Kick-off memo: vertical plate clamp, 1 t

Steel stockholders and fabrication shops that move upright plates by crane have asked us for a vertical plate lifting clamp. It hangs on the crane hook and lifts one plate by its top edge. We expect to sell 4,000 a year. Factory cost should stay below 80 euros, tooling included.

What it must do:
- Lift 1,000 kg, on plate from 2 to 20 mm thick with surfaces up to 35 HRC.
- Following EN 13155, take twice that load with no permanent set, and three times without letting go.
- Squeeze the plate with at least 1.5 times the load at every thickness.
- Stay on the plate when the sling goes slack, and stay open by itself while the rigger lowers it over the next plate. Releasing the lock should take a deliberate hand pull of 30 to 100 N, so that a knock doesn't do it.
- Survive an off-line pull: the crane isn't always plumb over the plate when it takes up the slack.

What it must fit:
- Our customers' 1 t hooks and shackles need a clear opening of at least 40 mm, in a part no thicker than 17 mm.
- Plates are taken from the open side of a rack. Behind the plate there is 40 mm to the next one, and the clamp must go in there.
- Headroom is short under the older cranes. From the plate's top edge to the hook's seat we can spare 200 mm.
- One person carries and places it, so 4 kg at most.

It works outdoors, from -20 °C to plate at 100 °C, in scale, rain and dust. Riggers will grease it but won't service it otherwise.

Processes and suppliers are open. Please come back with a layout, the load cases and a verdict on each point above.

---

**How hard must it squeeze?**

The load is 9.81 kN, so the proof load is 19.6 kN and the let-go limit 29.4 kN. The plate hangs by friction on two faces, half the weight on each. At a squeeze of 1.5 times the load, each face needs a friction of 0.5/1.5 = 0.33, which calls for teeth that bite 35 HRC steel.

A screw clamp is the simplest answer. But 14.7 kN on an M16 screw takes about 0.2 x 14.7 kN x 16 mm = 47 Nm, a spanner job on every lift, and the squeeze doesn't grow if the plate slips. Tongs do tighten themselves, but one arm moves behind the plate. With a leg 29 mm deep, a 7 mm jaw face and 10 mm of opening travel, that arm needs 46 mm, and the rack gives 40. So the rear leg is fixed, and the moving jaw sits on the open side: a toothed cam on a shaft, turned by the pull of the hook.

I could hang the eye straight on the cam's tail. The tail lies 55 to 62 mm to the side of the lift line, though, so clamp and plate would hang crooked. Instead, two links run from the tail to a pin that slides in upright grooves in the body. The pull then stays within 9 mm of the plate's middle.

**The cam's curve**

The cam's arc has a 31 mm radius about a point 8 mm across and 21 mm up from the shaft. With the jaw shut it touches 21 mm above the shaft; on 22 mm plate, 17.6 mm above. Moments about the shaft give the squeeze. Shut: (36.1 + 0.5 x 39)/21 = 2.65 times the load. On 22 mm plate: (23.0 + 0.5 x 17)/17.6 = 1.8 times. Because the contact lies above the shaft, a slipping plate drags the cam tighter. I take the range to 22 mm, to have room above 20.

The worst squeeze is 2.65 x 9.81 = 26 kN, on thin plate. The shaft then carries about 21 kN. It is 15.8 mm thick, in hardened 42CrMo4, and bends at 10.5 kN x 17 mm / 387 mm³ = 460 MPa.

Cam and pad are case-hardened 16MnCr5 with teeth at 3 mm pitch. The pad is a turned disc, 28 mm across and 7 mm proud, with ring teeth that hold in every direction. Its spigot sits in a recess and takes the shear; an M6 screw only keeps it there.

**A body that has to fit behind the plate**

Two side plates stand 31 mm apart, with the works between them. The squeeze spreads the legs, and the fixed leg is worst at the top of the throat: 13 kN per plate x 33 mm. Flat 6 mm plate would see about 550 MPa there, 1,100 at proof, which is about where steel of 38 HRC yields. With 10 mm it is 330 and 660 MPa, even without help from the pad block. Making the whole plate 10 mm thick adds nearly 0.3 kg, most of my margin below 4 kg. So a 10 mm rib runs round the throat, down both legs and up behind the groove, and the rest is 6 mm.

That shape suits drop forging, with 6 degrees of draft. Milling the ribs would save the dies but repeat the cutting on 8,000 plates a year, and the cost aim decides against it. The material is 23MnB4, weldable and hardenable. Pad block and tie bar are welded in, then the body is quenched and tempered as one to 38 HRC.

**Eye, links and headroom**

The eye is forged 42CrMo4, 15 mm thick, with a 46 mm bore. Its pin travels 38 mm. At the bottom of that travel the bore must still stand above the body, or the hook won't go in. With 85 mm from pin to bore centre, the bore's lower edge is 3.5 mm above the body's top.

The links are stamped from 5 mm strip and identical. They run 0.4 mm from the side plates, which keep them on their pins, so there are no clips. Each pulls up to 5.9 kN. In the 13 mm waist that is 90 MPa of tension and 104 of bending, since the waist lies 2.5 mm off the pull line.

If the pull is off-line, the eye leans on the welded tie bar on one side and on a hardened sleeve on the other. The sleeve is riveted in after the works, because it would block their way. I allow 1.5 times the load on it: 7.4 kN / 78.5 mm² = 94 MPa of shear in the soft 10 mm rivet.

**One lever, two locks**

A bent strip lever does both jobs. Folded up, it stretches a tension spring to the links' feet, and the spring's line crosses the lever's pivot. Past that centre the lever rests on a stop pin and the cam is held on the plate. Pulled down, its two noses run along a ramp on the links' edges, drive the links down and drop into notches, and the jaw stays 24 mm open. The spring has to cross the pivot, so there can be no through bolt: each arm turns on its own short shoulder bolt. The lever is laser cut and pressed from 3 mm S355.

Chain, ring, nuts, pad screw and spring pins are bought standard parts, again for cost.

**Assembly**

The body is welded, hardened and painted, and the pad goes in. On the bench, the lower anchor pin is pressed into one link. Link pin, cam and spring follow, and the second link is pressed on. Eye, washers and eye pin complete the group, which slides down into the open-topped grooves. Then come the cam washers, the shaft from the back and its cross pin, the sleeve and its rivet, the lever with bolts and nuts, the upper anchor pin, the stop pin and the chain.

**Check against the memo**

- 2 to 20 mm plate: met, 0 to 22 mm.
- Surfaces to 35 HRC: hard teeth at 3 mm pitch; bite to be tested.
- Squeeze of 1.5: to be tested. It is 1.8 at the worst thickness before friction, but friction in the pivots and grooves takes part of that margin.
- Twice the load without set: to be tested. The leg's 660 MPa leaves room below 1,100. The shaft's 920 MPa doesn't in 42CrMo4 as usually quenched and tempered, which is only sure to 900. Its hardness isn't set yet, and must be before release: at the body's 38 HRC it too would yield near 1,100.
- Three times without letting go: to be tested. The limit is the cam's wall round the link pin, 4 mm at mid-thickness; I estimate that it cracks near 3.5 times. The first cams should be pulled to destruction on thin plate.
- Stays shut on a slack sling: missed if the hook comes to rest on the eye, otherwise to be tested. On the thinnest plate I estimate that the lock bears only about 1.5 kg more on the eye, so a hook lowered onto it can open the jaw and drop the plate. Before any clamp is sold, the lock needs a stronger spring, and the room for it, to hold the heaviest hook and sling end that can settle there.
- Stays open: to be tested; the noses rest past centre in their notches.
- Release pull of 30 to 100 N: missed. On the thinnest plate it is 31 N x 12.6 mm / 53 mm, about 7 N, and on 22 mm plate about 20 N. The stop pin limits how far the lever goes past centre, and the room between the anchor pins limits the spring. Under load the cam stays shut even if the lever is tripped, but on a slack sling a knock could free the plate. At the present lever arm, the new spring must pull 30 N x 53 mm / 12.6 mm = 126 N on the thinnest plate, and the release must stay below 100 N on the thickest.
- Off-line pull: to be tested. On 22 mm plate the eye swings freely only 5 degrees one way and 15 the other before it leans. At twice the load the sleeve's rivet would see 188 MPa, more shear than soft C10C takes without set, so it needs a stronger steel or a thicker shank.
- Hook: met, 46 mm bore for the 40 asked, 15 mm thick where 17 is allowed.
- 40 mm behind the plate: met, 36 mm, screw head included.
- Headroom: met, 173 mm at most, of 200.
- Mass: met, 3.6 kg.
- Outdoors, -20 to 100 °C: to be tested. Nothing is sealed, and the lever's ramp would jam at a friction of about 0.25 to 0.29, so it must be kept greased.
- Cost: not costed. Parts, assembly and the dies' share must be added up against the 80 euros before tooling is ordered. Forged bodies, identical links and standard pins serve it.

The spring is a wear part: I estimate 10,000 lockings on 22 mm plate, and far more on thin. Riggers won't replace it, and a broken one leaves the plate unlocked, so its successor must be sized, and proven by cycling, to outlast the clamp. The model doesn't have that successor yet: it still has the weak, short-lived spring, and lacks the room for a stronger one.

design.py (build123d, millimetres) builds the pieces and their assembly, and ends with product, the parts list, where each made piece names the folder of its shop programs. Its other words: bodies: what moves as one, the first standing still; joins: how the copies of a body hold; joints: a tree, each at 0 in the pose drawn; after: joints that move first; holds_by: the pair that keeps a setting, or hand, or load; stops: copies that meet at the end of a range; loops: pins that close a linkage; springs: their two ends; order: each copy with the way it comes from, and how far; show: about six seconds of the product at work; stands: false if it is held, hung or bolted down; mounted: what a wall, door or bench holds; in_place: wound, tied or threaded where it sits; carries: the load of its use; yearly: how many are made in a year; spec: the ratings, loads, sizes and flows of such a product.

FILE: design.py
"""Vertical plate lifting clamp, 1 t, for plate of 0 to 22 mm."""

from math import acos, asin, atan2, cos, degrees, radians, sin, sqrt, tan

from build123d import *


def polar(radius, angle):
    return Vector(radius * cos(radians(angle)), radius * sin(radians(angle)))


# Side plates. Places are (across, up) from the line of lift and the tip of the cam's leg.
GAP, PLATE_T, RIB_T = 31, 6, 10
THROAT_LEFT, THROAT_RIGHT, THROAT_TOP, THROAT_R, BACK_EDGE = -15, 16, 72, 7, 45
PLATE_OUTLINE = [(THROAT_LEFT, 0, 15), (THROAT_LEFT, THROAT_TOP, THROAT_R), (THROAT_RIGHT, THROAT_TOP, THROAT_R), (THROAT_RIGHT, 4.5, 6),
                 (BACK_EDGE, 29, 36), (BACK_EDGE, 149, 32), (-7, 158.5, 100), (-46, 152, 32), (-79, 79, 20), (-44, 0, 19)]
RIB_OUTLINE = [(-47.5, -20, 0), (70, -20, 0), (70, 79, 0), (18.5, 120.5, 26), (30, 180, 0), (-30, 180, 0), (-18.5, 120.5, 26), (-47.5, 97, 16)]
PLATE_PANELS = [(0, 110.5, 16, 40), (-29.5, 54, 15, 50), (29, 54, 12, 35)]  # centre, width, height
DRAFT, EDGE_R, RIB_SLOPE, RIB_R = 6, 2, 40, 3
PANEL_DEPTH, PANEL_R, PANEL_SLOPE = 1, 3, 35
SHAFT_AT, LEVER_AT, SPACER_AT, STOP_AT = Vector(-30, 18), Vector(-63.5, 78), Vector(-32, 136), Vector(-32.5, 116)
SHAFT_HOLE, BOLT_HOLE, RIVET_HOLE, STOP_D = 16, 8.5, 10.2, 6
GROOVE_W, GROOVE_DEPTH, GROOVE_R = 12.4, 5, 4  # guides the eye pin
SPACER_D, RIVET_HEAD_D, RIVET_HEAD_H = 15, 15, 3.5
RIVET_RIM = 2.5  # a cheese head, slightly domed
RIVET_D = 10
SPACER_L = GAP - 0.2  # a hardened sleeve, slipped in once the works are inside; the eye leans on it when a plate is turned up
TIE_AT, TIE_D = Vector(33, 124), 14  # second spacer, welded in

# Pad and its block
BLOCK_BOTTOM = 19
BLOCK_T, BLOCK_TOP, BLOCK_MITRE = 22, 84, 25
PAD_Z, PAD_D, PAD_H = 41, 28, 7
SPIGOT_D, SPIGOT_H, SEAT_D, SEAT_DEPTH, SEAT_EDGE = 19.8, 10, 20, 10.5, 0.5
PAD_HOLE, PAD_THREAD, PAD_SCREW_L = 6.6, 6, 20  # M6 socket screw from the back of the leg, set with thread lock
TAP_DEPTH, CORE_D, CORE_DEPTH, DRILL_ANGLE = 9.5, 5, 11.5, 140
TOOTH_PITCH, TOOTH_LAND, PAD_RINGS, RING_R = 3, 0.4, 5, 0.5

# Cam, about its shaft, closed on the pad
CAM_T, CAM_R, CAM_CENTRE = 14, 31, Vector(8, 21)
HUB_R, BOSS_R, CRANK, CRANK_ANGLE = 13, 11, 32, 141
CAM_LATCHED, CAM_CREST, CAM_SWING = 68, 68.3, 71  # locked open, clear of the throat; as the lever passes centre; at the end of the grooves
TIP_ANGLE, TIP_R = 25, 3.5  # the tip is cut back to pass the spring on thick plate
BACK_ANGLE, BACK_R, CAM_STOCK, CAM_EDGE_R = -12, 12, 1, 2  # a wide fillet backs the wall of the link pin's bore
TOOTH_STEP = 5.5  # degrees, for a pitch of 3
TOOTH_GROUPS = {3: range(-2, 3), -25: range(-7, -2), -52: range(-12, -7)}  # the way that each group of gaps faces
CRANK_HOLE = 14
SHAFT_D, SHAFT_END, SHAFT_EDGE, SHAFT_PIN_L = 15.8, 10.5, 1, 24
SHAFT_HEAD_D, SHAFT_HEAD_H, RELIEF_D, RELIEF_W, SHAFT_PLAY = 22, 4, 15.3, 2, 1.2
WASHER_D, WASHER_PLAY, END_PLAY = 21, 0.2, 0.2

# Links, about the link pin, with the eye pin straight above. They run next to the side plates, which keep them on their pins.
FOOT_R, TOE = 15, (-24, -6.1, 2.5)  # the round foot is drawn out to a toe under the lever's nose
LINK_T, LINK_L, LINK_PLAY, HEAD_R, LINK_R = 5, 113, 0.4, 13, 5
LINK_GAP = GAP - 2 * (LINK_T + LINK_PLAY)
LINK_OUTLINE = [(4, 0, 0), (4, LINK_L, 0), (-9, LINK_L, 0), (-9, 74, 10),
                (-17, 54, 5), (-17, 39, 10), (-13.5, 22, 40), (-16, 4, 30), TOE]  # from the toe up, a ramp for the lever's nose
LINK_ANCHOR_AT, NOTCH_PLAY, LIP_R = Vector(-9, 15), 0.2, 1
JOURNAL_D, TENON_D, TENON_HOLE, TENON_L, TENON_EDGE = 13.9, 11.9, 12, 4.8, 0.4
EYE_PIN_D, EYE_PIN_HOLE, EYE_PIN_L, PIN_EDGE = 14.9, 15, 40, 0.5
FLATS, FLATS_FROM = 12.1, GAP / 2 - 0.3  # the eye pin's ends slide on flats in the grooves
PIN_D, ANCHOR_PIN_L, STOP_L = 5, 28, 40  # ISO 8752 spring pins as fitted, 0.4 to 0.9 larger when free

# Lifting eye, about its pin; the bore takes a 1 t hook or shackle
EYE_T, EYE_L, EYE_D, EYE_BORE, NECK_W, NECK_R, EYE_EDGE_R = 15, 85, 87, 46, 37, 55, 3
SHANK_TOP, EYE_LEAN = 21, 6.5
SHANK_T, EYE_SWING = 13, (-71.2, 30.8)  # drawn up, it swings from the tie bar to the spacer
EYE_PANEL = (0, 45.5, 31, 17)

# Lever, about its pivot, lying level
LEVER_T, LEVER_W, LEVER_L, LEVER_SPAN = 3, 20, 56.5, GAP - 1.4
ANCHOR_AT, CHAIN_HOLE, CHAIN_DROP, LEVER_DROOP = Vector(-43, 4), 8, 3, 2
NOSE_AT, NOSE_R, PIVOT_HOLE, LOCK_OPEN = Vector(-12, -28), 3, 12.2, 47.5
BOLT_D, BOLT_PITCH, BOLT_L, BOLT_EDGE = 8, 1.25, 16, 0.6  # M8
SHOULDER_D, SHOULDER_L, BOLT_HEAD_D, BOLT_HEAD_H, SLOT_W, SLOT_DEPTH = 12, 4, 15, 1.5, 1.6, 2.5
NUT_AF, NUT_HEX_H, NUT_H = 13, 6.8, 9.2  # ISO 7040 M8

# Lock spring, 1.4 N/mm, close wound, with a full loop at each end; its free length is taken between the anchor pins' centres.
# It pulls 11 N locked open, and locked shut from 31 N on the thinnest plate to 75 N on the thickest.
SPRING_WIRE, SPRING_D, SPRING_COILS, INITIAL_TENSION = 1.7, 17.5, 15.5, 9
LOOP_H = 0.8 * (SPRING_D - 2 * SPRING_WIRE)  # from the end coil to the inside of the loop
SPRING_FREE = (SPRING_COILS + 1) * SPRING_WIRE + 2 * LOOP_H - PIN_D

# Pull chain, DIN 763 4 x 32, and its ring, each from the crown of its wire
CHAIN_WIRE, CHAIN_R, CHAIN_STRAIGHT, RING_WIRE, PULL_R = 4, 6, 24, 6, 33
CHAIN_AT, CHAIN_TURNS, CHAIN_SEATS = (-119.6, 0, 72.1), [(0, -30, 21), (11, -43, 159), (17, 31, 73)], (6.5, 5.2)


def linkage(swing):
    """With the cam turned open by swing: the link pin's place, the links' lean and the eye pin's height."""
    pin = SHAFT_AT + polar(CRANK, CRANK_ANGLE + swing)
    return pin, degrees(asin(-pin.X / LINK_L)), pin.Y + sqrt(LINK_L**2 - pin.X**2)


def bearing(vector):
    return degrees(atan2(vector.Y, vector.X))


LINK_PIN_AT, LINK_LEAN, EYE_PIN_Z = linkage(0)
STROKE = EYE_PIN_Z - linkage(CAM_SWING)[2]
GROOVE_END = EYE_PIN_Z - STROKE - EYE_PIN_D / 2
CRANK_AT = polar(CRANK, CRANK_ANGLE)
LATCHED_AT, LATCHED_LEAN, _ = linkage(CAM_LATCHED)
NOTCH_AT = (LEVER_AT + NOSE_AT.rotate(Axis.Z, LOCK_OPEN) - LATCHED_AT).rotate(Axis.Z, LATCHED_LEAN)
LOCK_SHUT = bearing(STOP_AT - LEVER_AT) + degrees(asin((LEVER_W + STOP_D) / 2 / (STOP_AT - LEVER_AT).length)) - 180
SPRING_FROM, SPRING_TO = LEVER_AT + ANCHOR_AT.rotate(Axis.Z, LEVER_DROOP), LINK_PIN_AT + LINK_ANCHOR_AT.rotate(Axis.Z, -LINK_LEAN)
HOOK_DEPTH = PIN_D / 2 + SPRING_WIRE
SPRING_L = (SPRING_TO - SPRING_FROM).length + 2 * HOOK_DEPTH
RIVET_GRIP = GAP + 2 * PLATE_T
SHAFT_L = GAP + 2 * RIB_T + SHAFT_END
SHAFT_PIN_AT = GAP + 2 * RIB_T + SHAFT_PLAY + PIN_D / 2
CAM_WASHER_T, EYE_WASHER_T = (GAP - CAM_T) / 2 - 2 * END_PLAY, (LINK_GAP - SHANK_T) / 2 - 2 * END_PLAY
ON_FLOOR = (Align.CENTER, Align.CENTER, Align.MIN)


def rounded(corners):
    """The face inside corners (x, y, radius)."""
    with BuildSketch(mode=Mode.PRIVATE) as outline:
        with BuildLine():
            FilletPolyline(*[corner[:2] for corner in corners], radius=[corner[2] for corner in corners], close=True)
        make_face()
    return outline.sketch


def level_edges(part, *heights):
    return [edge for edge in part.edges().filter_by(Plane.XY) if any(abs(edge.center().Z - z) < 0.001 for z in heights)]


def plate_forging(stock=0):
    """The front plate as forged, rib up, with stock on its inner face."""
    with BuildPart() as plate:
        Box(300, 400, PLATE_T, align=ON_FLOOR)
        extrude(Pos(0, 0, PLATE_T) * rounded(RIB_OUTLINE), RIB_T - PLATE_T, taper=RIB_SLOPE)
        fillet([edge for edge in level_edges(plate, PLATE_T, RIB_T) if -60 < edge.center().X < 60 and 0 < edge.center().Y < 170], RIB_R)
        extrude(rounded(PLATE_OUTLINE), RIB_T + 1, taper=DRAFT, mode=Mode.INTERSECT)
        walls = [face for face in plate.faces() if abs(face.normal_at().Z - sin(radians(DRAFT))) < 0.01]
        fillet([edge for wall in walls for edge in wall.edges() if edge.bounding_box().min.Z > 1], EDGE_R)
        with BuildSketch(Plane.XY.offset(RIB_T)):
            for x, y, width, height in PLATE_PANELS:
                with Locations((x, y)):
                    RectangleRounded(width, height, PANEL_R)
        extrude(amount=-PANEL_DEPTH, taper=PANEL_SLOPE, mode=Mode.SUBTRACT)
        if stock:
            extrude(rounded(PLATE_OUTLINE), -stock, taper=-DRAFT)
    return plate.part


PLATE_HOLES = [(SHAFT_AT, SHAFT_HOLE), (LEVER_AT, BOLT_HOLE), (SPACER_AT, RIVET_HOLE), (STOP_AT, STOP_D)]


def make_front_plate():
    with BuildPart() as plate:
        add(plate_forging())
        with BuildSketch(Pos(0, GROOVE_END)):
            RectangleRounded(GROOVE_W, 100, GROOVE_R, align=(Align.CENTER, Align.MIN))
        extrude(amount=GROOVE_DEPTH, mode=Mode.SUBTRACT)
        for place, diameter in PLATE_HOLES:
            with Locations(place):
                Hole(diameter / 2)
    return plate.part


def make_back_plate():
    return mirror(make_front_plate(), Plane.XY)


def make_pad_block():
    """Seat up, about the pad's axis; y runs up the leg."""
    with BuildPart() as block:
        bottom, top = BLOCK_BOTTOM - PAD_Z, BLOCK_TOP - PAD_Z
        with BuildSketch(Plane.YZ):
            Polygon((bottom, 0), (bottom + BLOCK_T * tan(radians(BLOCK_MITRE)), -BLOCK_T), (top, -BLOCK_T), (top, 0), align=None)
        extrude(amount=GAP / 2, both=True)
        CounterBoreHole(PAD_HOLE / 2, SEAT_D / 2, SEAT_DEPTH)
        chamfer(block.edges().filter_by(GeomType.CIRCLE).sort_by(Axis.Z)[-1], SEAT_EDGE)
    return block.part


def make_tie_bar():
    with BuildPart() as bar:
        Cylinder(TIE_D / 2, GAP)
    return bar.part


def sleeve(bore, outside, length, edge=0):
    with BuildPart() as ring:
        Cylinder(outside / 2, length)
        Hole(bore / 2)
        if edge:
            chamfer(ring.edges().filter_by(GeomType.CIRCLE).group_by(SortBy.RADIUS)[-1], edge)
    return ring.part


def make_spacer():
    return sleeve(RIVET_HOLE, SPACER_D, SPACER_L)


def make_cam_washer():
    return sleeve(SHAFT_HOLE + WASHER_PLAY, WASHER_D, CAM_WASHER_T)


def make_eye_washer():
    return sleeve(EYE_PIN_HOLE + WASHER_PLAY, WASHER_D, EYE_WASHER_T)


RIVET_DOME_R = ((RIVET_HEAD_D / 2) ** 2 + (RIVET_HEAD_H - RIVET_RIM) ** 2) / (2 * (RIVET_HEAD_H - RIVET_RIM))


def make_rivet():
    with BuildPart() as rivet:
        with BuildSketch(Plane.XZ):
            with BuildLine():
                rim = Polyline((0, RIVET_GRIP / 2 + RIVET_HEAD_H), (0, 0), (RIVET_D / 2, 0), (RIVET_D / 2, RIVET_GRIP / 2),
                               (RIVET_HEAD_D / 2, RIVET_GRIP / 2), (RIVET_HEAD_D / 2, RIVET_GRIP / 2 + RIVET_RIM))
                RadiusArc(rim @ 0, rim @ 1, RIVET_DOME_R)
            make_face()
        revolve(axis=Axis.Z)
        mirror(about=Plane.XY)
    return rivet.part


def make_pad():
    """Its shoulder lies on z = 0, its ring teeth point up, and its spigot is tapped."""
    flank = (TOOTH_PITCH - TOOTH_LAND) / 2
    rings = [(RING_R + k * TOOTH_PITCH + step, PAD_H - drop) for k in range(PAD_RINGS)
             for step, drop in ((-TOOTH_LAND / 2, 0), (TOOTH_LAND / 2, 0), (TOOTH_PITCH / 2, flank))]
    bore = [(0, CORE_DEPTH + CORE_D / 2 / tan(radians(DRILL_ANGLE / 2))), (CORE_D / 2, CORE_DEPTH), (CORE_D / 2, TAP_DEPTH),
            (PAD_THREAD / 2, TAP_DEPTH), (PAD_THREAD / 2, 0)]
    with BuildPart() as pad:
        with BuildSketch(Plane.XZ):
            Polygon(*[(r, depth - SPIGOT_H) for r, depth in bore], (SPIGOT_D / 2 - SEAT_EDGE, -SPIGOT_H), (SPIGOT_D / 2, SEAT_EDGE - SPIGOT_H),
                    (SPIGOT_D / 2, 0), (PAD_D / 2, 0), *rings[:0:-1], (0, PAD_H), align=None)
        revolve(axis=Axis.Z)
    return pad.part


def heel_angle(radius):
    """Where the flat from the hub meets an arc of that radius about the cam's centre."""
    return bearing(CAM_CENTRE) - 90 - degrees(asin((radius - HUB_R) / CAM_CENTRE.length))


def cam_forging():
    """The cam as forged, with stock on both faces and on the arc."""
    radius = CAM_R + CAM_STOCK + 1
    heel, belly = heel_angle(radius), CRANK_ANGLE + degrees(acos((HUB_R - BOSS_R) / CRANK))
    tip, back = CAM_CENTRE + polar(radius, TIP_ANGLE), CRANK_AT + polar(BOSS_R, BACK_ANGLE)
    with BuildPart() as cam:
        with BuildSketch() as outline:
            with BuildLine():
                hub = RadiusArc(polar(HUB_R, belly), polar(HUB_R, heel), -HUB_R)
                arc = RadiusArc(CAM_CENTRE + polar(radius, heel), tip, -radius)
                boss = CenterArc(CRANK_AT, BOSS_R, BACK_ANGLE, belly - BACK_ANGLE)
                Line(hub @ 1, arc @ 0)
                Line(tip, back)
                Line(boss @ 1, hub @ 0)
            make_face()
            fillet(outline.vertices().sort_by_distance(tip)[0], TIP_R)
            fillet(outline.vertices().sort_by_distance(back)[0], BACK_R)
        extrude(amount=CAM_T / 2 + CAM_STOCK, taper=DRAFT)
        fillet(cam.edges().group_by(Axis.Z)[-1], CAM_EDGE_R)
        mirror(about=Plane.XY)
    return cam.part


def tooth_root(gap, facing):
    """The root of a gap whose flanks, square to each other, end at the lands of the teeth beside it."""
    land = degrees(TOOTH_LAND / 2 / CAM_R)
    low, high = (polar(CAM_R, angle - facing) for angle in (gap * TOOTH_STEP + land, (gap + 1) * TOOTH_STEP - land))
    root = Vector((low.X + high.X - high.Y + low.Y) / 2, (low.Y + high.Y - high.X + low.X) / 2)
    return CAM_CENTRE + root.rotate(Axis.Z, facing)


def make_cam():
    with BuildPart() as cam:
        add(cam_forging())
        Box(200, 200, CAM_T, mode=Mode.INTERSECT)
        with BuildSketch():
            heel = heel_angle(CAM_R)
            with BuildLine():
                arc = RadiusArc(CAM_CENTRE + polar(CAM_R, heel), CAM_CENTRE + polar(CAM_R, TIP_ANGLE + 5), -CAM_R)
                Polyline(arc @ 1, (60, 60), (60, -30), polar(HUB_R, heel) - (arc % 0) * 10, arc @ 0)
            make_face()
            for facing, gaps in TOOTH_GROUPS.items():
                for root in (tooth_root(gap, facing) for gap in gaps):
                    Polygon(root, root + polar(4, facing - 45), root + polar(4, facing + 45), align=None)
        extrude(amount=CAM_T, both=True, mode=Mode.SUBTRACT)
        Hole(SHAFT_HOLE / 2)
        with Locations(CRANK_AT):
            Hole(CRANK_HOLE / 2)
    return cam.part


def make_cam_shaft():
    """The head bears on z = 0, the shank points up."""
    with BuildPart() as shaft:
        with BuildSketch():
            Circle(SHAFT_HEAD_D / 2)
        extrude(amount=-SHAFT_HEAD_H)
        Cylinder(RELIEF_D / 2, RELIEF_W, align=ON_FLOOR)
        with Locations((0, 0, RELIEF_W)):
            Cylinder(SHAFT_D / 2, SHAFT_L - RELIEF_W, align=ON_FLOOR)
        chamfer(level_edges(shaft, -SHAFT_HEAD_H, SHAFT_L), SHAFT_EDGE)
        with Locations(Plane.YZ * Pos(0, SHAFT_PIN_AT)):
            Hole(PIN_D / 2)
    return shaft.part


LINK_HOLES = [(Vector(0, 0), TENON_HOLE), (Vector(0, LINK_L), EYE_PIN_HOLE), (LINK_ANCHOR_AT, PIN_D)]


def make_link():
    """The lever's nose runs up the ramp, pushing the link down, and drops past centre into the notch."""
    toe = Vector(TOE[:2])
    sole = polar(FOOT_R, bearing(toe) + degrees(acos(FOOT_R / toe.length)))
    with BuildPart() as link:
        with BuildSketch() as outline:
            add(rounded([*LINK_OUTLINE, (sole.X, sole.Y, 0)]))
            Circle(FOOT_R)
            with Locations((0, LINK_L)):
                Circle(HEAD_R)
            fillet([corner for corner in outline.vertices() if corner.X > -10 and (10 < corner.Y < FOOT_R or 90 < corner.Y < LINK_L - 1)], LINK_R)
            with Locations(NOTCH_AT):
                Circle(NOSE_R + NOTCH_PLAY, mode=Mode.SUBTRACT)
            fillet(outline.vertices().sort_by_distance(NOTCH_AT).filter_by(lambda corner: corner.X < NOTCH_AT.X + NOSE_R)[:2], LIP_R)
            for place, diameter in LINK_HOLES:
                with Locations(place):
                    Circle(diameter / 2, mode=Mode.SUBTRACT)
        extrude(amount=LINK_T / 2, both=True)
    return link.part


def make_link_pin():
    with BuildPart() as pin:
        Cylinder(JOURNAL_D / 2, LINK_GAP)
        Cylinder(TENON_D / 2, LINK_GAP + 2 * TENON_L)
        chamfer(level_edges(pin, LINK_GAP / 2 + TENON_L, -LINK_GAP / 2 - TENON_L), TENON_EDGE)
    return pin.part


def make_eye_pin():
    with BuildPart() as pin:
        Cylinder(EYE_PIN_D / 2, EYE_PIN_L)
        chamfer(pin.edges().filter_by(GeomType.CIRCLE), PIN_EDGE)
        with BuildSketch(Plane.XZ):
            with GridLocations(FLATS + EYE_PIN_D, 2 * FLATS_FROM + EYE_PIN_L, 2, 2):
                Rectangle(EYE_PIN_D, EYE_PIN_L)
        extrude(amount=EYE_PIN_D, both=True, mode=Mode.SUBTRACT)
    return pin.part


def eye_forging():
    with BuildPart() as eye:
        with BuildSketch() as outline:
            SlotCenterPoint((0, EYE_L / 2), (0, 0), NECK_W)
            with Locations((0, EYE_L)):
                Circle(EYE_D / 2)
            fillet([corner for corner in outline.vertices() if 10 < corner.Y < EYE_L - 10], NECK_R)
        extrude(amount=EYE_T / 2, taper=DRAFT)
        with Locations((0, EYE_L)):
            Cone(EYE_BORE / 2, EYE_BORE / 2 + EYE_T / 2 * tan(radians(DRAFT + 2)), EYE_T / 2, align=ON_FLOOR, mode=Mode.SUBTRACT)
        fillet(eye.edges().group_by(Axis.Z)[-1], EYE_EDGE_R)
        with BuildSketch(Plane.XY.offset(EYE_T / 2)):
            with Locations(EYE_PANEL[:2]):
                RectangleRounded(*EYE_PANEL[2:], PANEL_R)
        extrude(amount=-PANEL_DEPTH, taper=PANEL_SLOPE, mode=Mode.SUBTRACT)
        mirror(about=Plane.XY)
    return eye.part


def make_lifting_eye():
    with BuildPart() as eye:
        add(eye_forging())
        with Locations((0, 0, (SHANK_T + EYE_T) / 2), (0, 0, -(SHANK_T + EYE_T) / 2)):
            Box(EYE_D, 2 * SHANK_TOP, EYE_T, mode=Mode.SUBTRACT)
        Hole(EYE_PIN_HOLE / 2)
    return eye.part


def lever_arm(length):
    """One arm, reaching so far from the pivot, with its nose."""
    flanks = [bearing(NOSE_AT) + side * degrees(acos((LEVER_W / 2 - NOSE_R) / NOSE_AT.length)) for side in (-1, 1)]
    with BuildSketch(mode=Mode.PRIVATE) as arm:
        Rectangle(length, LEVER_W, align=(Align.MAX, Align.CENTER))
        Circle(LEVER_W / 2)
        Polygon(*[NOSE_AT + polar(NOSE_R, angle) for angle in flanks], *[polar(LEVER_W / 2, angle) for angle in flanks[::-1]], align=None)
        with Locations(NOSE_AT):
            Circle(NOSE_R)
        fillet(arm.vertices().sort_by_distance((NOSE_AT.X, -LEVER_W / 2))[0], LEVER_T)
    return arm.sketch


def lever_u(span):
    """The room inside a U of that width, about the lever's bend."""
    with BuildPart(mode=Mode.PRIVATE) as room:
        with BuildSketch(Plane.XZ):
            SlotCenterPoint((0, 0), (LEVER_SPAN / 2 - LEVER_L, 0), span)
        extrude(amount=LEVER_L, both=True)
    return room.part


def make_lever():
    with BuildPart() as lever:
        add(lever_u(LEVER_SPAN))
        add(lever_u(LEVER_SPAN - 2 * LEVER_T), mode=Mode.SUBTRACT)
        extrude(lever_arm(LEVER_L + 1), LEVER_SPAN, both=True, mode=Mode.INTERSECT)
        Hole(PIVOT_HOLE / 2)
        with Locations(ANCHOR_AT):
            Hole(PIN_D / 2)
        with BuildSketch(Plane.YZ.offset(-LEVER_L)):
            with Locations((-CHAIN_DROP, 0)):
                Circle(CHAIN_HOLE / 2)
        extrude(amount=2 * LEVER_T, mode=Mode.SUBTRACT)
    return lever.part

def make_lever_bolt():
    """The shoulder bears on z = 0, the M8 thread points up."""
    with BuildPart() as bolt:
        with BuildSketch(Plane.XY.offset(-SHOULDER_L)):
            Circle(BOLT_HEAD_D / 2)
        extrude(amount=-BOLT_HEAD_H)
        with BuildSketch():
            Circle(SHOULDER_D / 2)
        extrude(amount=-SHOULDER_L)
        Cylinder(BOLT_D / 2, BOLT_L, align=ON_FLOOR)
        chamfer(level_edges(bolt, BOLT_L, -SHOULDER_L - BOLT_HEAD_H), BOLT_EDGE)
        with Locations((0, 0, -SHOULDER_L - BOLT_HEAD_H)):
            Box(2 * BOLT_HEAD_D, SLOT_W, SLOT_DEPTH, align=ON_FLOOR, mode=Mode.SUBTRACT)
    return bolt.part


def make_spring():
    with BuildPart() as spring:
        with Locations((0, 0, SPRING_L / 2)):
            add(sleeve(SPRING_D - 2 * SPRING_WIRE, SPRING_D, SPRING_L - 2 * (LOOP_H + SPRING_WIRE)))
        with Locations(*[Plane.XZ * Pos(0, z) for z in (SPRING_D / 2, SPRING_L - SPRING_D / 2)]):
            Torus((SPRING_D - SPRING_WIRE) / 2, SPRING_WIRE / 2)
    return spring.part


def make_spring_pin(diameter, length):
    with BuildPart() as pin:
        add(sleeve(0.6 * diameter, diameter, length, 0.4))
        Box(diameter, 0.6, length, align=(Align.MIN, Align.CENTER, Align.CENTER), mode=Mode.SUBTRACT)
    return pin.part


def make_lever_nut():
    with BuildPart() as nut:
        with BuildSketch():
            RegularPolygon(NUT_AF / 2, 6, major_radius=False)
        extrude(amount=NUT_HEX_H)
        with BuildPart(mode=Mode.INTERSECT) as bevel:
            Cylinder(0.58 * NUT_AF, NUT_HEX_H, align=ON_FLOOR)
            chamfer(bevel.edges().filter_by(GeomType.CIRCLE), 0.08 * NUT_AF)
        Cylinder(0.47 * NUT_AF, NUT_H, align=ON_FLOOR)
        fillet(level_edges(nut, NUT_H), 0.07 * NUT_AF)
        Hole(BOLT_D / 2)
    return nut.part


def make_pad_screw():
    """ISO 4762 M6"""
    with BuildPart() as screw:
        Cylinder(5, 6, align=ON_FLOOR)
        with BuildSketch():
            Circle(PAD_THREAD / 2)
        extrude(amount=-PAD_SCREW_L)
        chamfer(level_edges(screw, 6, -PAD_SCREW_L), 0.6)
        with BuildSketch(Plane.XY.offset(6)):
            RegularPolygon(2.5, 6, major_radius=False)
        extrude(amount=-3.3, mode=Mode.SUBTRACT)
    return screw.part


def make_chain_link():
    with BuildPart() as link:
        with BuildSketch(Plane.XZ, mode=Mode.PRIVATE) as path:
            SlotCenterPoint((0, -CHAIN_R - CHAIN_STRAIGHT / 2), (0, -CHAIN_R), 2 * CHAIN_R)
        with BuildSketch(Plane(path.sketch.wire() @ 0, z_dir=path.sketch.wire() % 0)):
            Circle(CHAIN_WIRE / 2)
        sweep(path=path.sketch.wire())
    return link.part


def make_pull_ring():
    with BuildPart() as ring:
        with Locations(Plane.XZ * Pos(0, -PULL_R)):
            Torus(PULL_R, RING_WIRE / 2)
    return ring.part


def spot(place, y=0):
    return [place.X, y, place.Y + HANG]


def at(place, y=0, turn=0, side=1):
    """A piece drawn flat is stood up at that place, with its z toward the front (side 1) or the back (side -1)."""
    return Pos(*spot(place, y)) * Rot(90 * side, 0, 0) * Rot(0, 0, turn)


def on_pad(depth, way=1):
    return Location(Plane(spot(Vector(THROAT_RIGHT + depth, PAD_Z)), x_dir=(0, -1, 0), z_dir=(-way, 0, 0)))


EYE_PIN_AT, ORIGIN = Vector(0, EYE_PIN_Z), Vector(0, 0)
CHAIN = [Pos(*CHAIN_AT) * Rot(*CHAIN_TURNS[0])]
for seat, turns in zip(CHAIN_SEATS, CHAIN_TURNS[1:]):
    CHAIN.append(Pos((CHAIN[-1] * Pos(0, 0, seat - CHAIN_STRAIGHT - 2 * CHAIN_R)).position) * Rot(*turns))
HANG = -(CHAIN[2] * make_pull_ring()).bounding_box().min.Z  # the ring is the lowest piece
CHAIN = [Pos(0, 0, HANG) * place for place in CHAIN]
SPRING_WAY = (SPRING_TO - SPRING_FROM).normalized()
HOOKS = SPRING_FROM - SPRING_WAY * HOOK_DEPTH, SPRING_TO + SPRING_WAY * HOOK_DEPTH
SIDES = (1, -1)

if __name__ == "__main__":
    link, cam_washer, bolt, chain_link = make_link(), make_cam_washer(), make_lever_bolt(), make_chain_link()
    nut, eye_washer, anchor_pin = make_lever_nut(), make_eye_washer(), make_spring_pin(PIN_D, ANCHOR_PIN_L)
    assembly = Compound(children=[
        at(ORIGIN, -GAP / 2) * make_front_plate(),  # Front plate-1
        at(ORIGIN, GAP / 2) * make_back_plate(),  # Back plate-1
        on_pad(0) * make_pad_block(),  # Pad block-1
        at(TIE_AT) * make_tie_bar(),  # Tie bar-1
        at(SPACER_AT) * make_spacer(),  # Spacer-1
        at(SPACER_AT) * make_rivet(),  # Rivet-1
        at(STOP_AT) * make_spring_pin(STOP_D, STOP_L),  # Stop pin-1
        on_pad(0) * make_pad(),  # Pad-1
        on_pad(BLOCK_T, -1) * make_pad_screw(),  # Pad screw-1
        at(SHAFT_AT) * make_cam(),  # Cam-1
        at(SHAFT_AT, GAP / 2 + RIB_T) * make_cam_shaft(),  # Cam shaft-1
        at(SHAFT_AT, GAP / 2 + RIB_T - SHAFT_PIN_AT) * Rot(0, 90, 0) * make_spring_pin(PIN_D, SHAFT_PIN_L),  # Shaft pin-1
        *[at(SHAFT_AT, -side * (GAP / 2 - CAM_WASHER_T / 2 - END_PLAY)) * cam_washer for side in SIDES],  # Cam washer
        *[at(LINK_PIN_AT, -side * (LINK_GAP + LINK_T) / 2, -LINK_LEAN) * link for side in SIDES],  # Link
        at(LINK_PIN_AT) * make_link_pin(),  # Link pin-1
        at(SPRING_TO) * anchor_pin,  # Link anchor pin-1
        at(EYE_PIN_AT) * make_eye_pin(),  # Eye pin-1
        *[at(EYE_PIN_AT, -side * (SHANK_T + LINK_GAP) / 4) * eye_washer for side in SIDES],  # Eye washer
        at(EYE_PIN_AT, turn=EYE_LEAN) * make_lifting_eye(),  # Lifting eye-1
        at(LEVER_AT, turn=LEVER_DROOP) * make_lever(),  # Lever-1
        at(SPRING_FROM) * anchor_pin,  # Lever anchor pin-1
        *[at(LEVER_AT, -side * GAP / 2, side=side) * bolt for side in SIDES],  # Lever bolt
        *[at(LEVER_AT, -side * (GAP / 2 + PLATE_T), side=side) * nut for side in SIDES],  # Lever nut
        Location(Plane(spot(HOOKS[0]), x_dir=(-SPRING_WAY.Y, 0, SPRING_WAY.X), z_dir=(SPRING_WAY.X, 0, SPRING_WAY.Y))) * make_spring(),  # Spring-1
        *[place * chain_link for place in CHAIN[:2]],  # Chain link
        CHAIN[2] * make_pull_ring(),  # Pull ring-1
    ])

BLUE, BLACK, ZINC = "#043a82 paint", "blackened steel", "zinc steel"
RATED, GRIP_RATIO = 9810, 2.65  # the jaws squeeze with 1.8 times the load on the thickest plate, and 2.65 times on the thinnest
ACROSS = [0, -1, 0]
FRONT, BACK, UP, DOWN, LEFT, RIGHT = ACROSS, [0, 1, 0], [0, 0, 1], [0, 0, -1], [-1, 0, 0], [1, 0, 0]
SHUT, OPEN = LOCK_SHUT - LEVER_DROOP, LOCK_OPEN - LEVER_DROOP
WELDABLE, BODY_HRC = "bolt steel 23MnB4", 38
ALLOY, CASE, MILD, STRIP = "alloy steel 42CrMo4", "case-hardening steel 16MnCr5", "mild steel S235", "structural steel S355"
RIVET_STEEL, BOLT_STEEL, SPRING_STEEL = "cold-heading steel C10C", "bolt steel 23MnB4", "spring steel"
MADE = {"Front plate": (WELDABLE, BLUE), "Back plate": (WELDABLE, BLUE), "Pad block": (WELDABLE, BLUE), "Tie bar": (WELDABLE, BLUE),
        "Spacer": (ALLOY, BLUE), "Rivet": (RIVET_STEEL, BLUE), "Lifting eye": (ALLOY, BLUE), "Cam": (CASE, BLACK), "Pad": (CASE, BLACK),
        "Cam shaft": (ALLOY, BLACK), "Cam washer": (MILD, BLACK), "Link": (ALLOY, BLACK), "Link pin": (ALLOY, BLACK), "Eye pin": (ALLOY, BLACK),
        "Eye washer": (MILD, BLACK), "Lever": (STRIP, BLACK), "Lever bolt": (BOLT_STEEL, BLACK), "Spring": (SPRING_STEEL, BLACK)}
pieces = {name: {"folder": name.lower().replace(" ", "_"), "material": material, "finish": finish} for name, (material, finish) in MADE.items()}
pieces["Rivet"]["set"] = True  # the second head is touched up with paint after riveting
pieces["Lever bolt"]["threads"] = [{"male": True, "d": BOLT_D, "pitch": BOLT_PITCH, "from": [0, 0, 2], "to": [0, 0, BOLT_L]}]
pieces["Pad"]["threads"] = [{"male": False, "d": PAD_THREAD, "pitch": 1, "from": [0, 0, -SPIGOT_H], "to": [0, 0, TAP_DEPTH - SPIGOT_H]}]
for name, size in {"Stop pin": (STOP_D, STOP_L), "Shaft pin": (PIN_D, SHAFT_PIN_L),
                   "Lever anchor pin": (PIN_D, ANCHOR_PIN_L), "Link anchor pin": (PIN_D, ANCHOR_PIN_L)}.items():
    pieces[name] = {"bought": "spring pin ISO 8752 %d x %d" % size, "material": "spring steel", "finish": BLACK}


def chain_joint(on, moves, link, drop):
    """The wire slides round the end of a chain link, whose centre lies drop below the link's crown."""
    normal = Plane(link).y_dir
    return {"name": moves, "type": "hinge", "on": on, "moves": moves, "at": (link * Pos(0, 0, -drop)).position, "axis": normal * (1 if normal.Y < 0 else -1), "slack": True}


BOLT_FEED = BOLT_L + SHOULDER_L - 0.15  # a pivot bolt goes in from inside the lever
HANGING = {"eye": -EYE_LEAN, "first link": -40, "second link": -15, "ring": 65}  # eye upright, chain plumb
RAMP = {0: 0, 3: 6, 12: 23.5, 22: 40, 32: 58.5, 36: 64, 41: CAM_CREST, OPEN: CAM_LATCHED}  # how far the lever's noses have driven the cam open
OPENING = [{"move": {"lever": lever, "cam": cam, "first link": HANGING["first link"] - lever}, "seconds": 0.18, "steady": True} for lever, cam in RAMP.items()]
FOLDED = {"first link": 20, "second link": 5, "ring": 85}  # the chain with the lever up

product = {
    "name": "Vertical plate lifting clamp, 1 t",
    "yearly": 4000,
    "pieces": {**pieces,
               "Pad screw": {"bought": f"ISO4762 M6x{PAD_SCREW_L}", "finish": "zinc flake steel"},
               "Lever nut": {"bought": "ISO7040 M8", "finish": ZINC},
               "Chain link": {"bought": "welded chain DIN 763 4 x 32, link", "material": "steel", "finish": "black paint"},
               "Pull ring": {"bought": "welded round ring 6 x 60", "material": "steel", "finish": "black paint"}},
    "bodies": {"body": ["Front plate-1", "Back plate-1"],
               "eye": ["Lifting eye-1"],
               "links": ["Link-1", "Link-2", "Link pin-1", "Link anchor pin-1"],
               "eye pin": ["Eye pin-1", "Eye washer-1", "Eye washer-2"],
               "cam": ["Cam-1"], "shaft": ["Cam shaft-1", "Shaft pin-1"],
               "lever": ["Lever-1", "Lever anchor pin-1"],
               "first link": ["Chain link-1"], "second link": ["Chain link-2"], "ring": ["Pull ring-1"]},
    "joins": [*[[plate, other, "weld"] for plate in ("Front plate-1", "Back plate-1") for other in ("Pad block-1", "Tie bar-1")],  # 4 mm MIG fillet welds, preheated
              *[[pin, plate, how] for plate in ("Front plate-1", "Back plate-1") for pin, how in (("Rivet-1", "stake"), ("Stop pin-1", "press"))],
              *[["Link anchor pin-1", link, "press"] for link in ("Link-1", "Link-2")],
              ["Shaft pin-1", "Cam shaft-1", "press"], ["Lever anchor pin-1", "Lever-1", "press"]],
    "joints": [{"name": "cam", "type": "hinge", "on": "body", "moves": "cam", "at": spot(SHAFT_AT), "axis": ACROSS, "range": [0, CAM_SWING],
                "after": HANGING, "holds_by": "load"},  # the pull on the eye closes it; with the lever up, so does the spring
               {"name": "links", "type": "hinge", "on": "cam", "moves": "links", "at": spot(LINK_PIN_AT), "axis": ACROSS},
               {"name": "stroke", "type": "slide", "on": "body", "moves": "eye pin", "at": spot(EYE_PIN_AT), "axis": UP, "range": [-STROKE, 0], "after": HANGING},
               # The eye follows the hook. It sinks between its stops as the plate gets thicker, and swings 20 degrees at 22 mm
               {"name": "eye", "type": "hinge", "on": "eye pin", "moves": "eye", "at": spot(EYE_PIN_AT), "axis": ACROSS, "range": EYE_SWING, "holds_by": "load"},
               {"name": "shaft", "type": "hinge", "on": "body", "moves": "shaft", "at": spot(SHAFT_AT), "axis": ACROSS},
               # Up, the spring holds the lever past centre on the stop pin. Level, its noses lie on the links' toes, and stop it there while a load hangs.
               # Pulled on down, they drive the links and open the jaw, and end in the links' notches, which locks it open.
               {"name": "lever", "type": "hinge", "on": "body", "moves": "lever", "at": spot(LEVER_AT), "axis": ACROSS, "range": [SHUT, OPEN],
                "after": {"cam": CAM_CREST, **HANGING, "first link": -70}, "holds_by": ["Lever-1", "Stop pin-1"]},
               # Links and ring hang loose in each other and swing every way
               chain_joint("lever", "first link", CHAIN[0], CHAIN_R),
               chain_joint("first link", "second link", CHAIN[0], CHAIN_R + CHAIN_STRAIGHT),
               chain_joint("second link", "ring", CHAIN[1], CHAIN_R + CHAIN_STRAIGHT)],
    "loops": [{"between": ["eye pin", "links"], "at": spot(EYE_PIN_AT), "axis": ACROSS}],
    "stops": [{"joint": "cam", "at": 0, "between": ["Cam-1", "Pad-1"]},
              {"joint": "cam", "at": CAM_SWING, "between": ["Eye pin-1", "Front plate-1"]},
              {"joint": "lever", "at": SHUT, "between": ["Lever-1", "Stop pin-1"]},
              {"joint": "lever", "at": OPEN, "between": ["Lever-1", "Link-1"]},
              {"joint": "eye", "at": EYE_SWING[0], "between": ["Lifting eye-1", "Tie bar-1"]},
              {"joint": "eye", "at": EYE_SWING[1], "between": ["Lifting eye-1", "Spacer-1"]}],
    "springs": [{"copy": "Spring-1", "from": ["lever", spot(HOOKS[0])], "to": ["links", spot(HOOKS[1])]}],
    "order": [{"put": ["Back plate-1"]},
              {"put": ["Pad block-1", "Tie bar-1"], "from": FRONT, "travel": 40},
              {"put": ["Front plate-1"], "from": FRONT, "travel": 20},
              {"put": ["Pad-1"], "path": [[-SPIGOT_H - 2, 0, 0], [0, 0, -60]]},
              {"put": ["Pad screw-1"], "from": RIGHT, "travel": 30},
              {"group": "works", "steps": [{"put": ["Link-2"]},  # flat on the anvil, whose pip backs the anchor pin and sets its depth
                                           {"put": ["Link anchor pin-1"], "from": FRONT, "travel": 20},
                                           {"put": ["Link pin-1"], "from": FRONT, "travel": 20},
                                           {"put": ["Cam-1"], "from": FRONT, "travel": 30},
                                           {"put": ["Spring-1"], "from": FRONT, "travel": 30},  # its loop goes over the anchor pin
                                           {"put": ["Link-1"], "from": FRONT, "travel": 20},  # pressed on, down to the link pin's shoulder
                                           {"put": ["Lifting eye-1"], "from": UP, "travel": 40},
                                           {"put": ["Eye washer-1", "Eye washer-2"], "from": RIGHT, "travel": 35},
                                           {"put": ["Eye pin-1"], "from": FRONT, "travel": 45}]},
              {"put": ["@works"], "from": UP, "travel": 160},
              {"put": ["Cam washer-1", "Cam washer-2"], "from": DOWN, "travel": 35},
              {"put": ["Cam shaft-1"], "from": BACK, "travel": 70},
              {"put": ["Shaft pin-1"], "from": LEFT, "travel": 60},
              {"put": ["Spacer-1"], "from": LEFT, "travel": 45},
              {"put": ["Rivet-1"], "from": FRONT, "travel": 60},
              {"put": ["Lever-1"], "from": LEFT, "travel": 70},
              {"put": ["Lever bolt-1"], "path": [[0, BOLT_FEED, 0], [-30, 0, 60]]},
              {"put": ["Lever bolt-2"], "path": [[0, -BOLT_FEED, 0], [-30, 0, 60]]},
              {"put": ["Lever nut-1"], "from": FRONT, "travel": 20},
              {"put": ["Lever nut-2"], "from": BACK, "travel": 20},
              {"put": ["Lever anchor pin-1"], "from": FRONT, "travel": 35},  # through the spring's other loop
              {"put": ["Stop pin-1"], "from": FRONT, "travel": 50},
              {"put": ["Chain link-1"], "in_place": "opened"},  # each link is cut open, hooked in, welded shut again and painted
              {"put": ["Pull ring-1"], "from": DOWN, "travel": 30},
              {"put": ["Chain link-2"], "in_place": "opened"}],
    "show": [{"move": HANGING, "seconds": 0.6},
             *OPENING,  # the ring is pulled: the jaw opens and is locked open
             {"move": {"lever": OPEN}, "seconds": 0.4},
             *OPENING[::-1],  # the lever is lifted, and the cam closes
             {"move": {"lever": SHUT, **FOLDED}, "seconds": 1.2},  # locked shut
             {"move": {"eye": -20}, "seconds": 0.6},
             {"move": {"lever": 0, **HANGING}, "seconds": 1.2}],
    "carries": [{"on": ["Pad-1", "Cam-1"], "newtons": RATED}],
    "spec": {"grams": 3600, "use": "outdoor", "celsius": [-20, 100],
             "loads": [{"on": "Lifting eye-1", "newtons": RATED, "way": UP}, {"joint": "lever", "newtons": 300},
                       {"on": "Pad-1", "newtons": GRIP_RATIO * RATED, "way": RIGHT},
                       {"on": "Spacer-1", "newtons": 1.5 * RATED, "way": LEFT}]},
    "stands": False,
    "mounted": ["Lifting eye-1"],
}
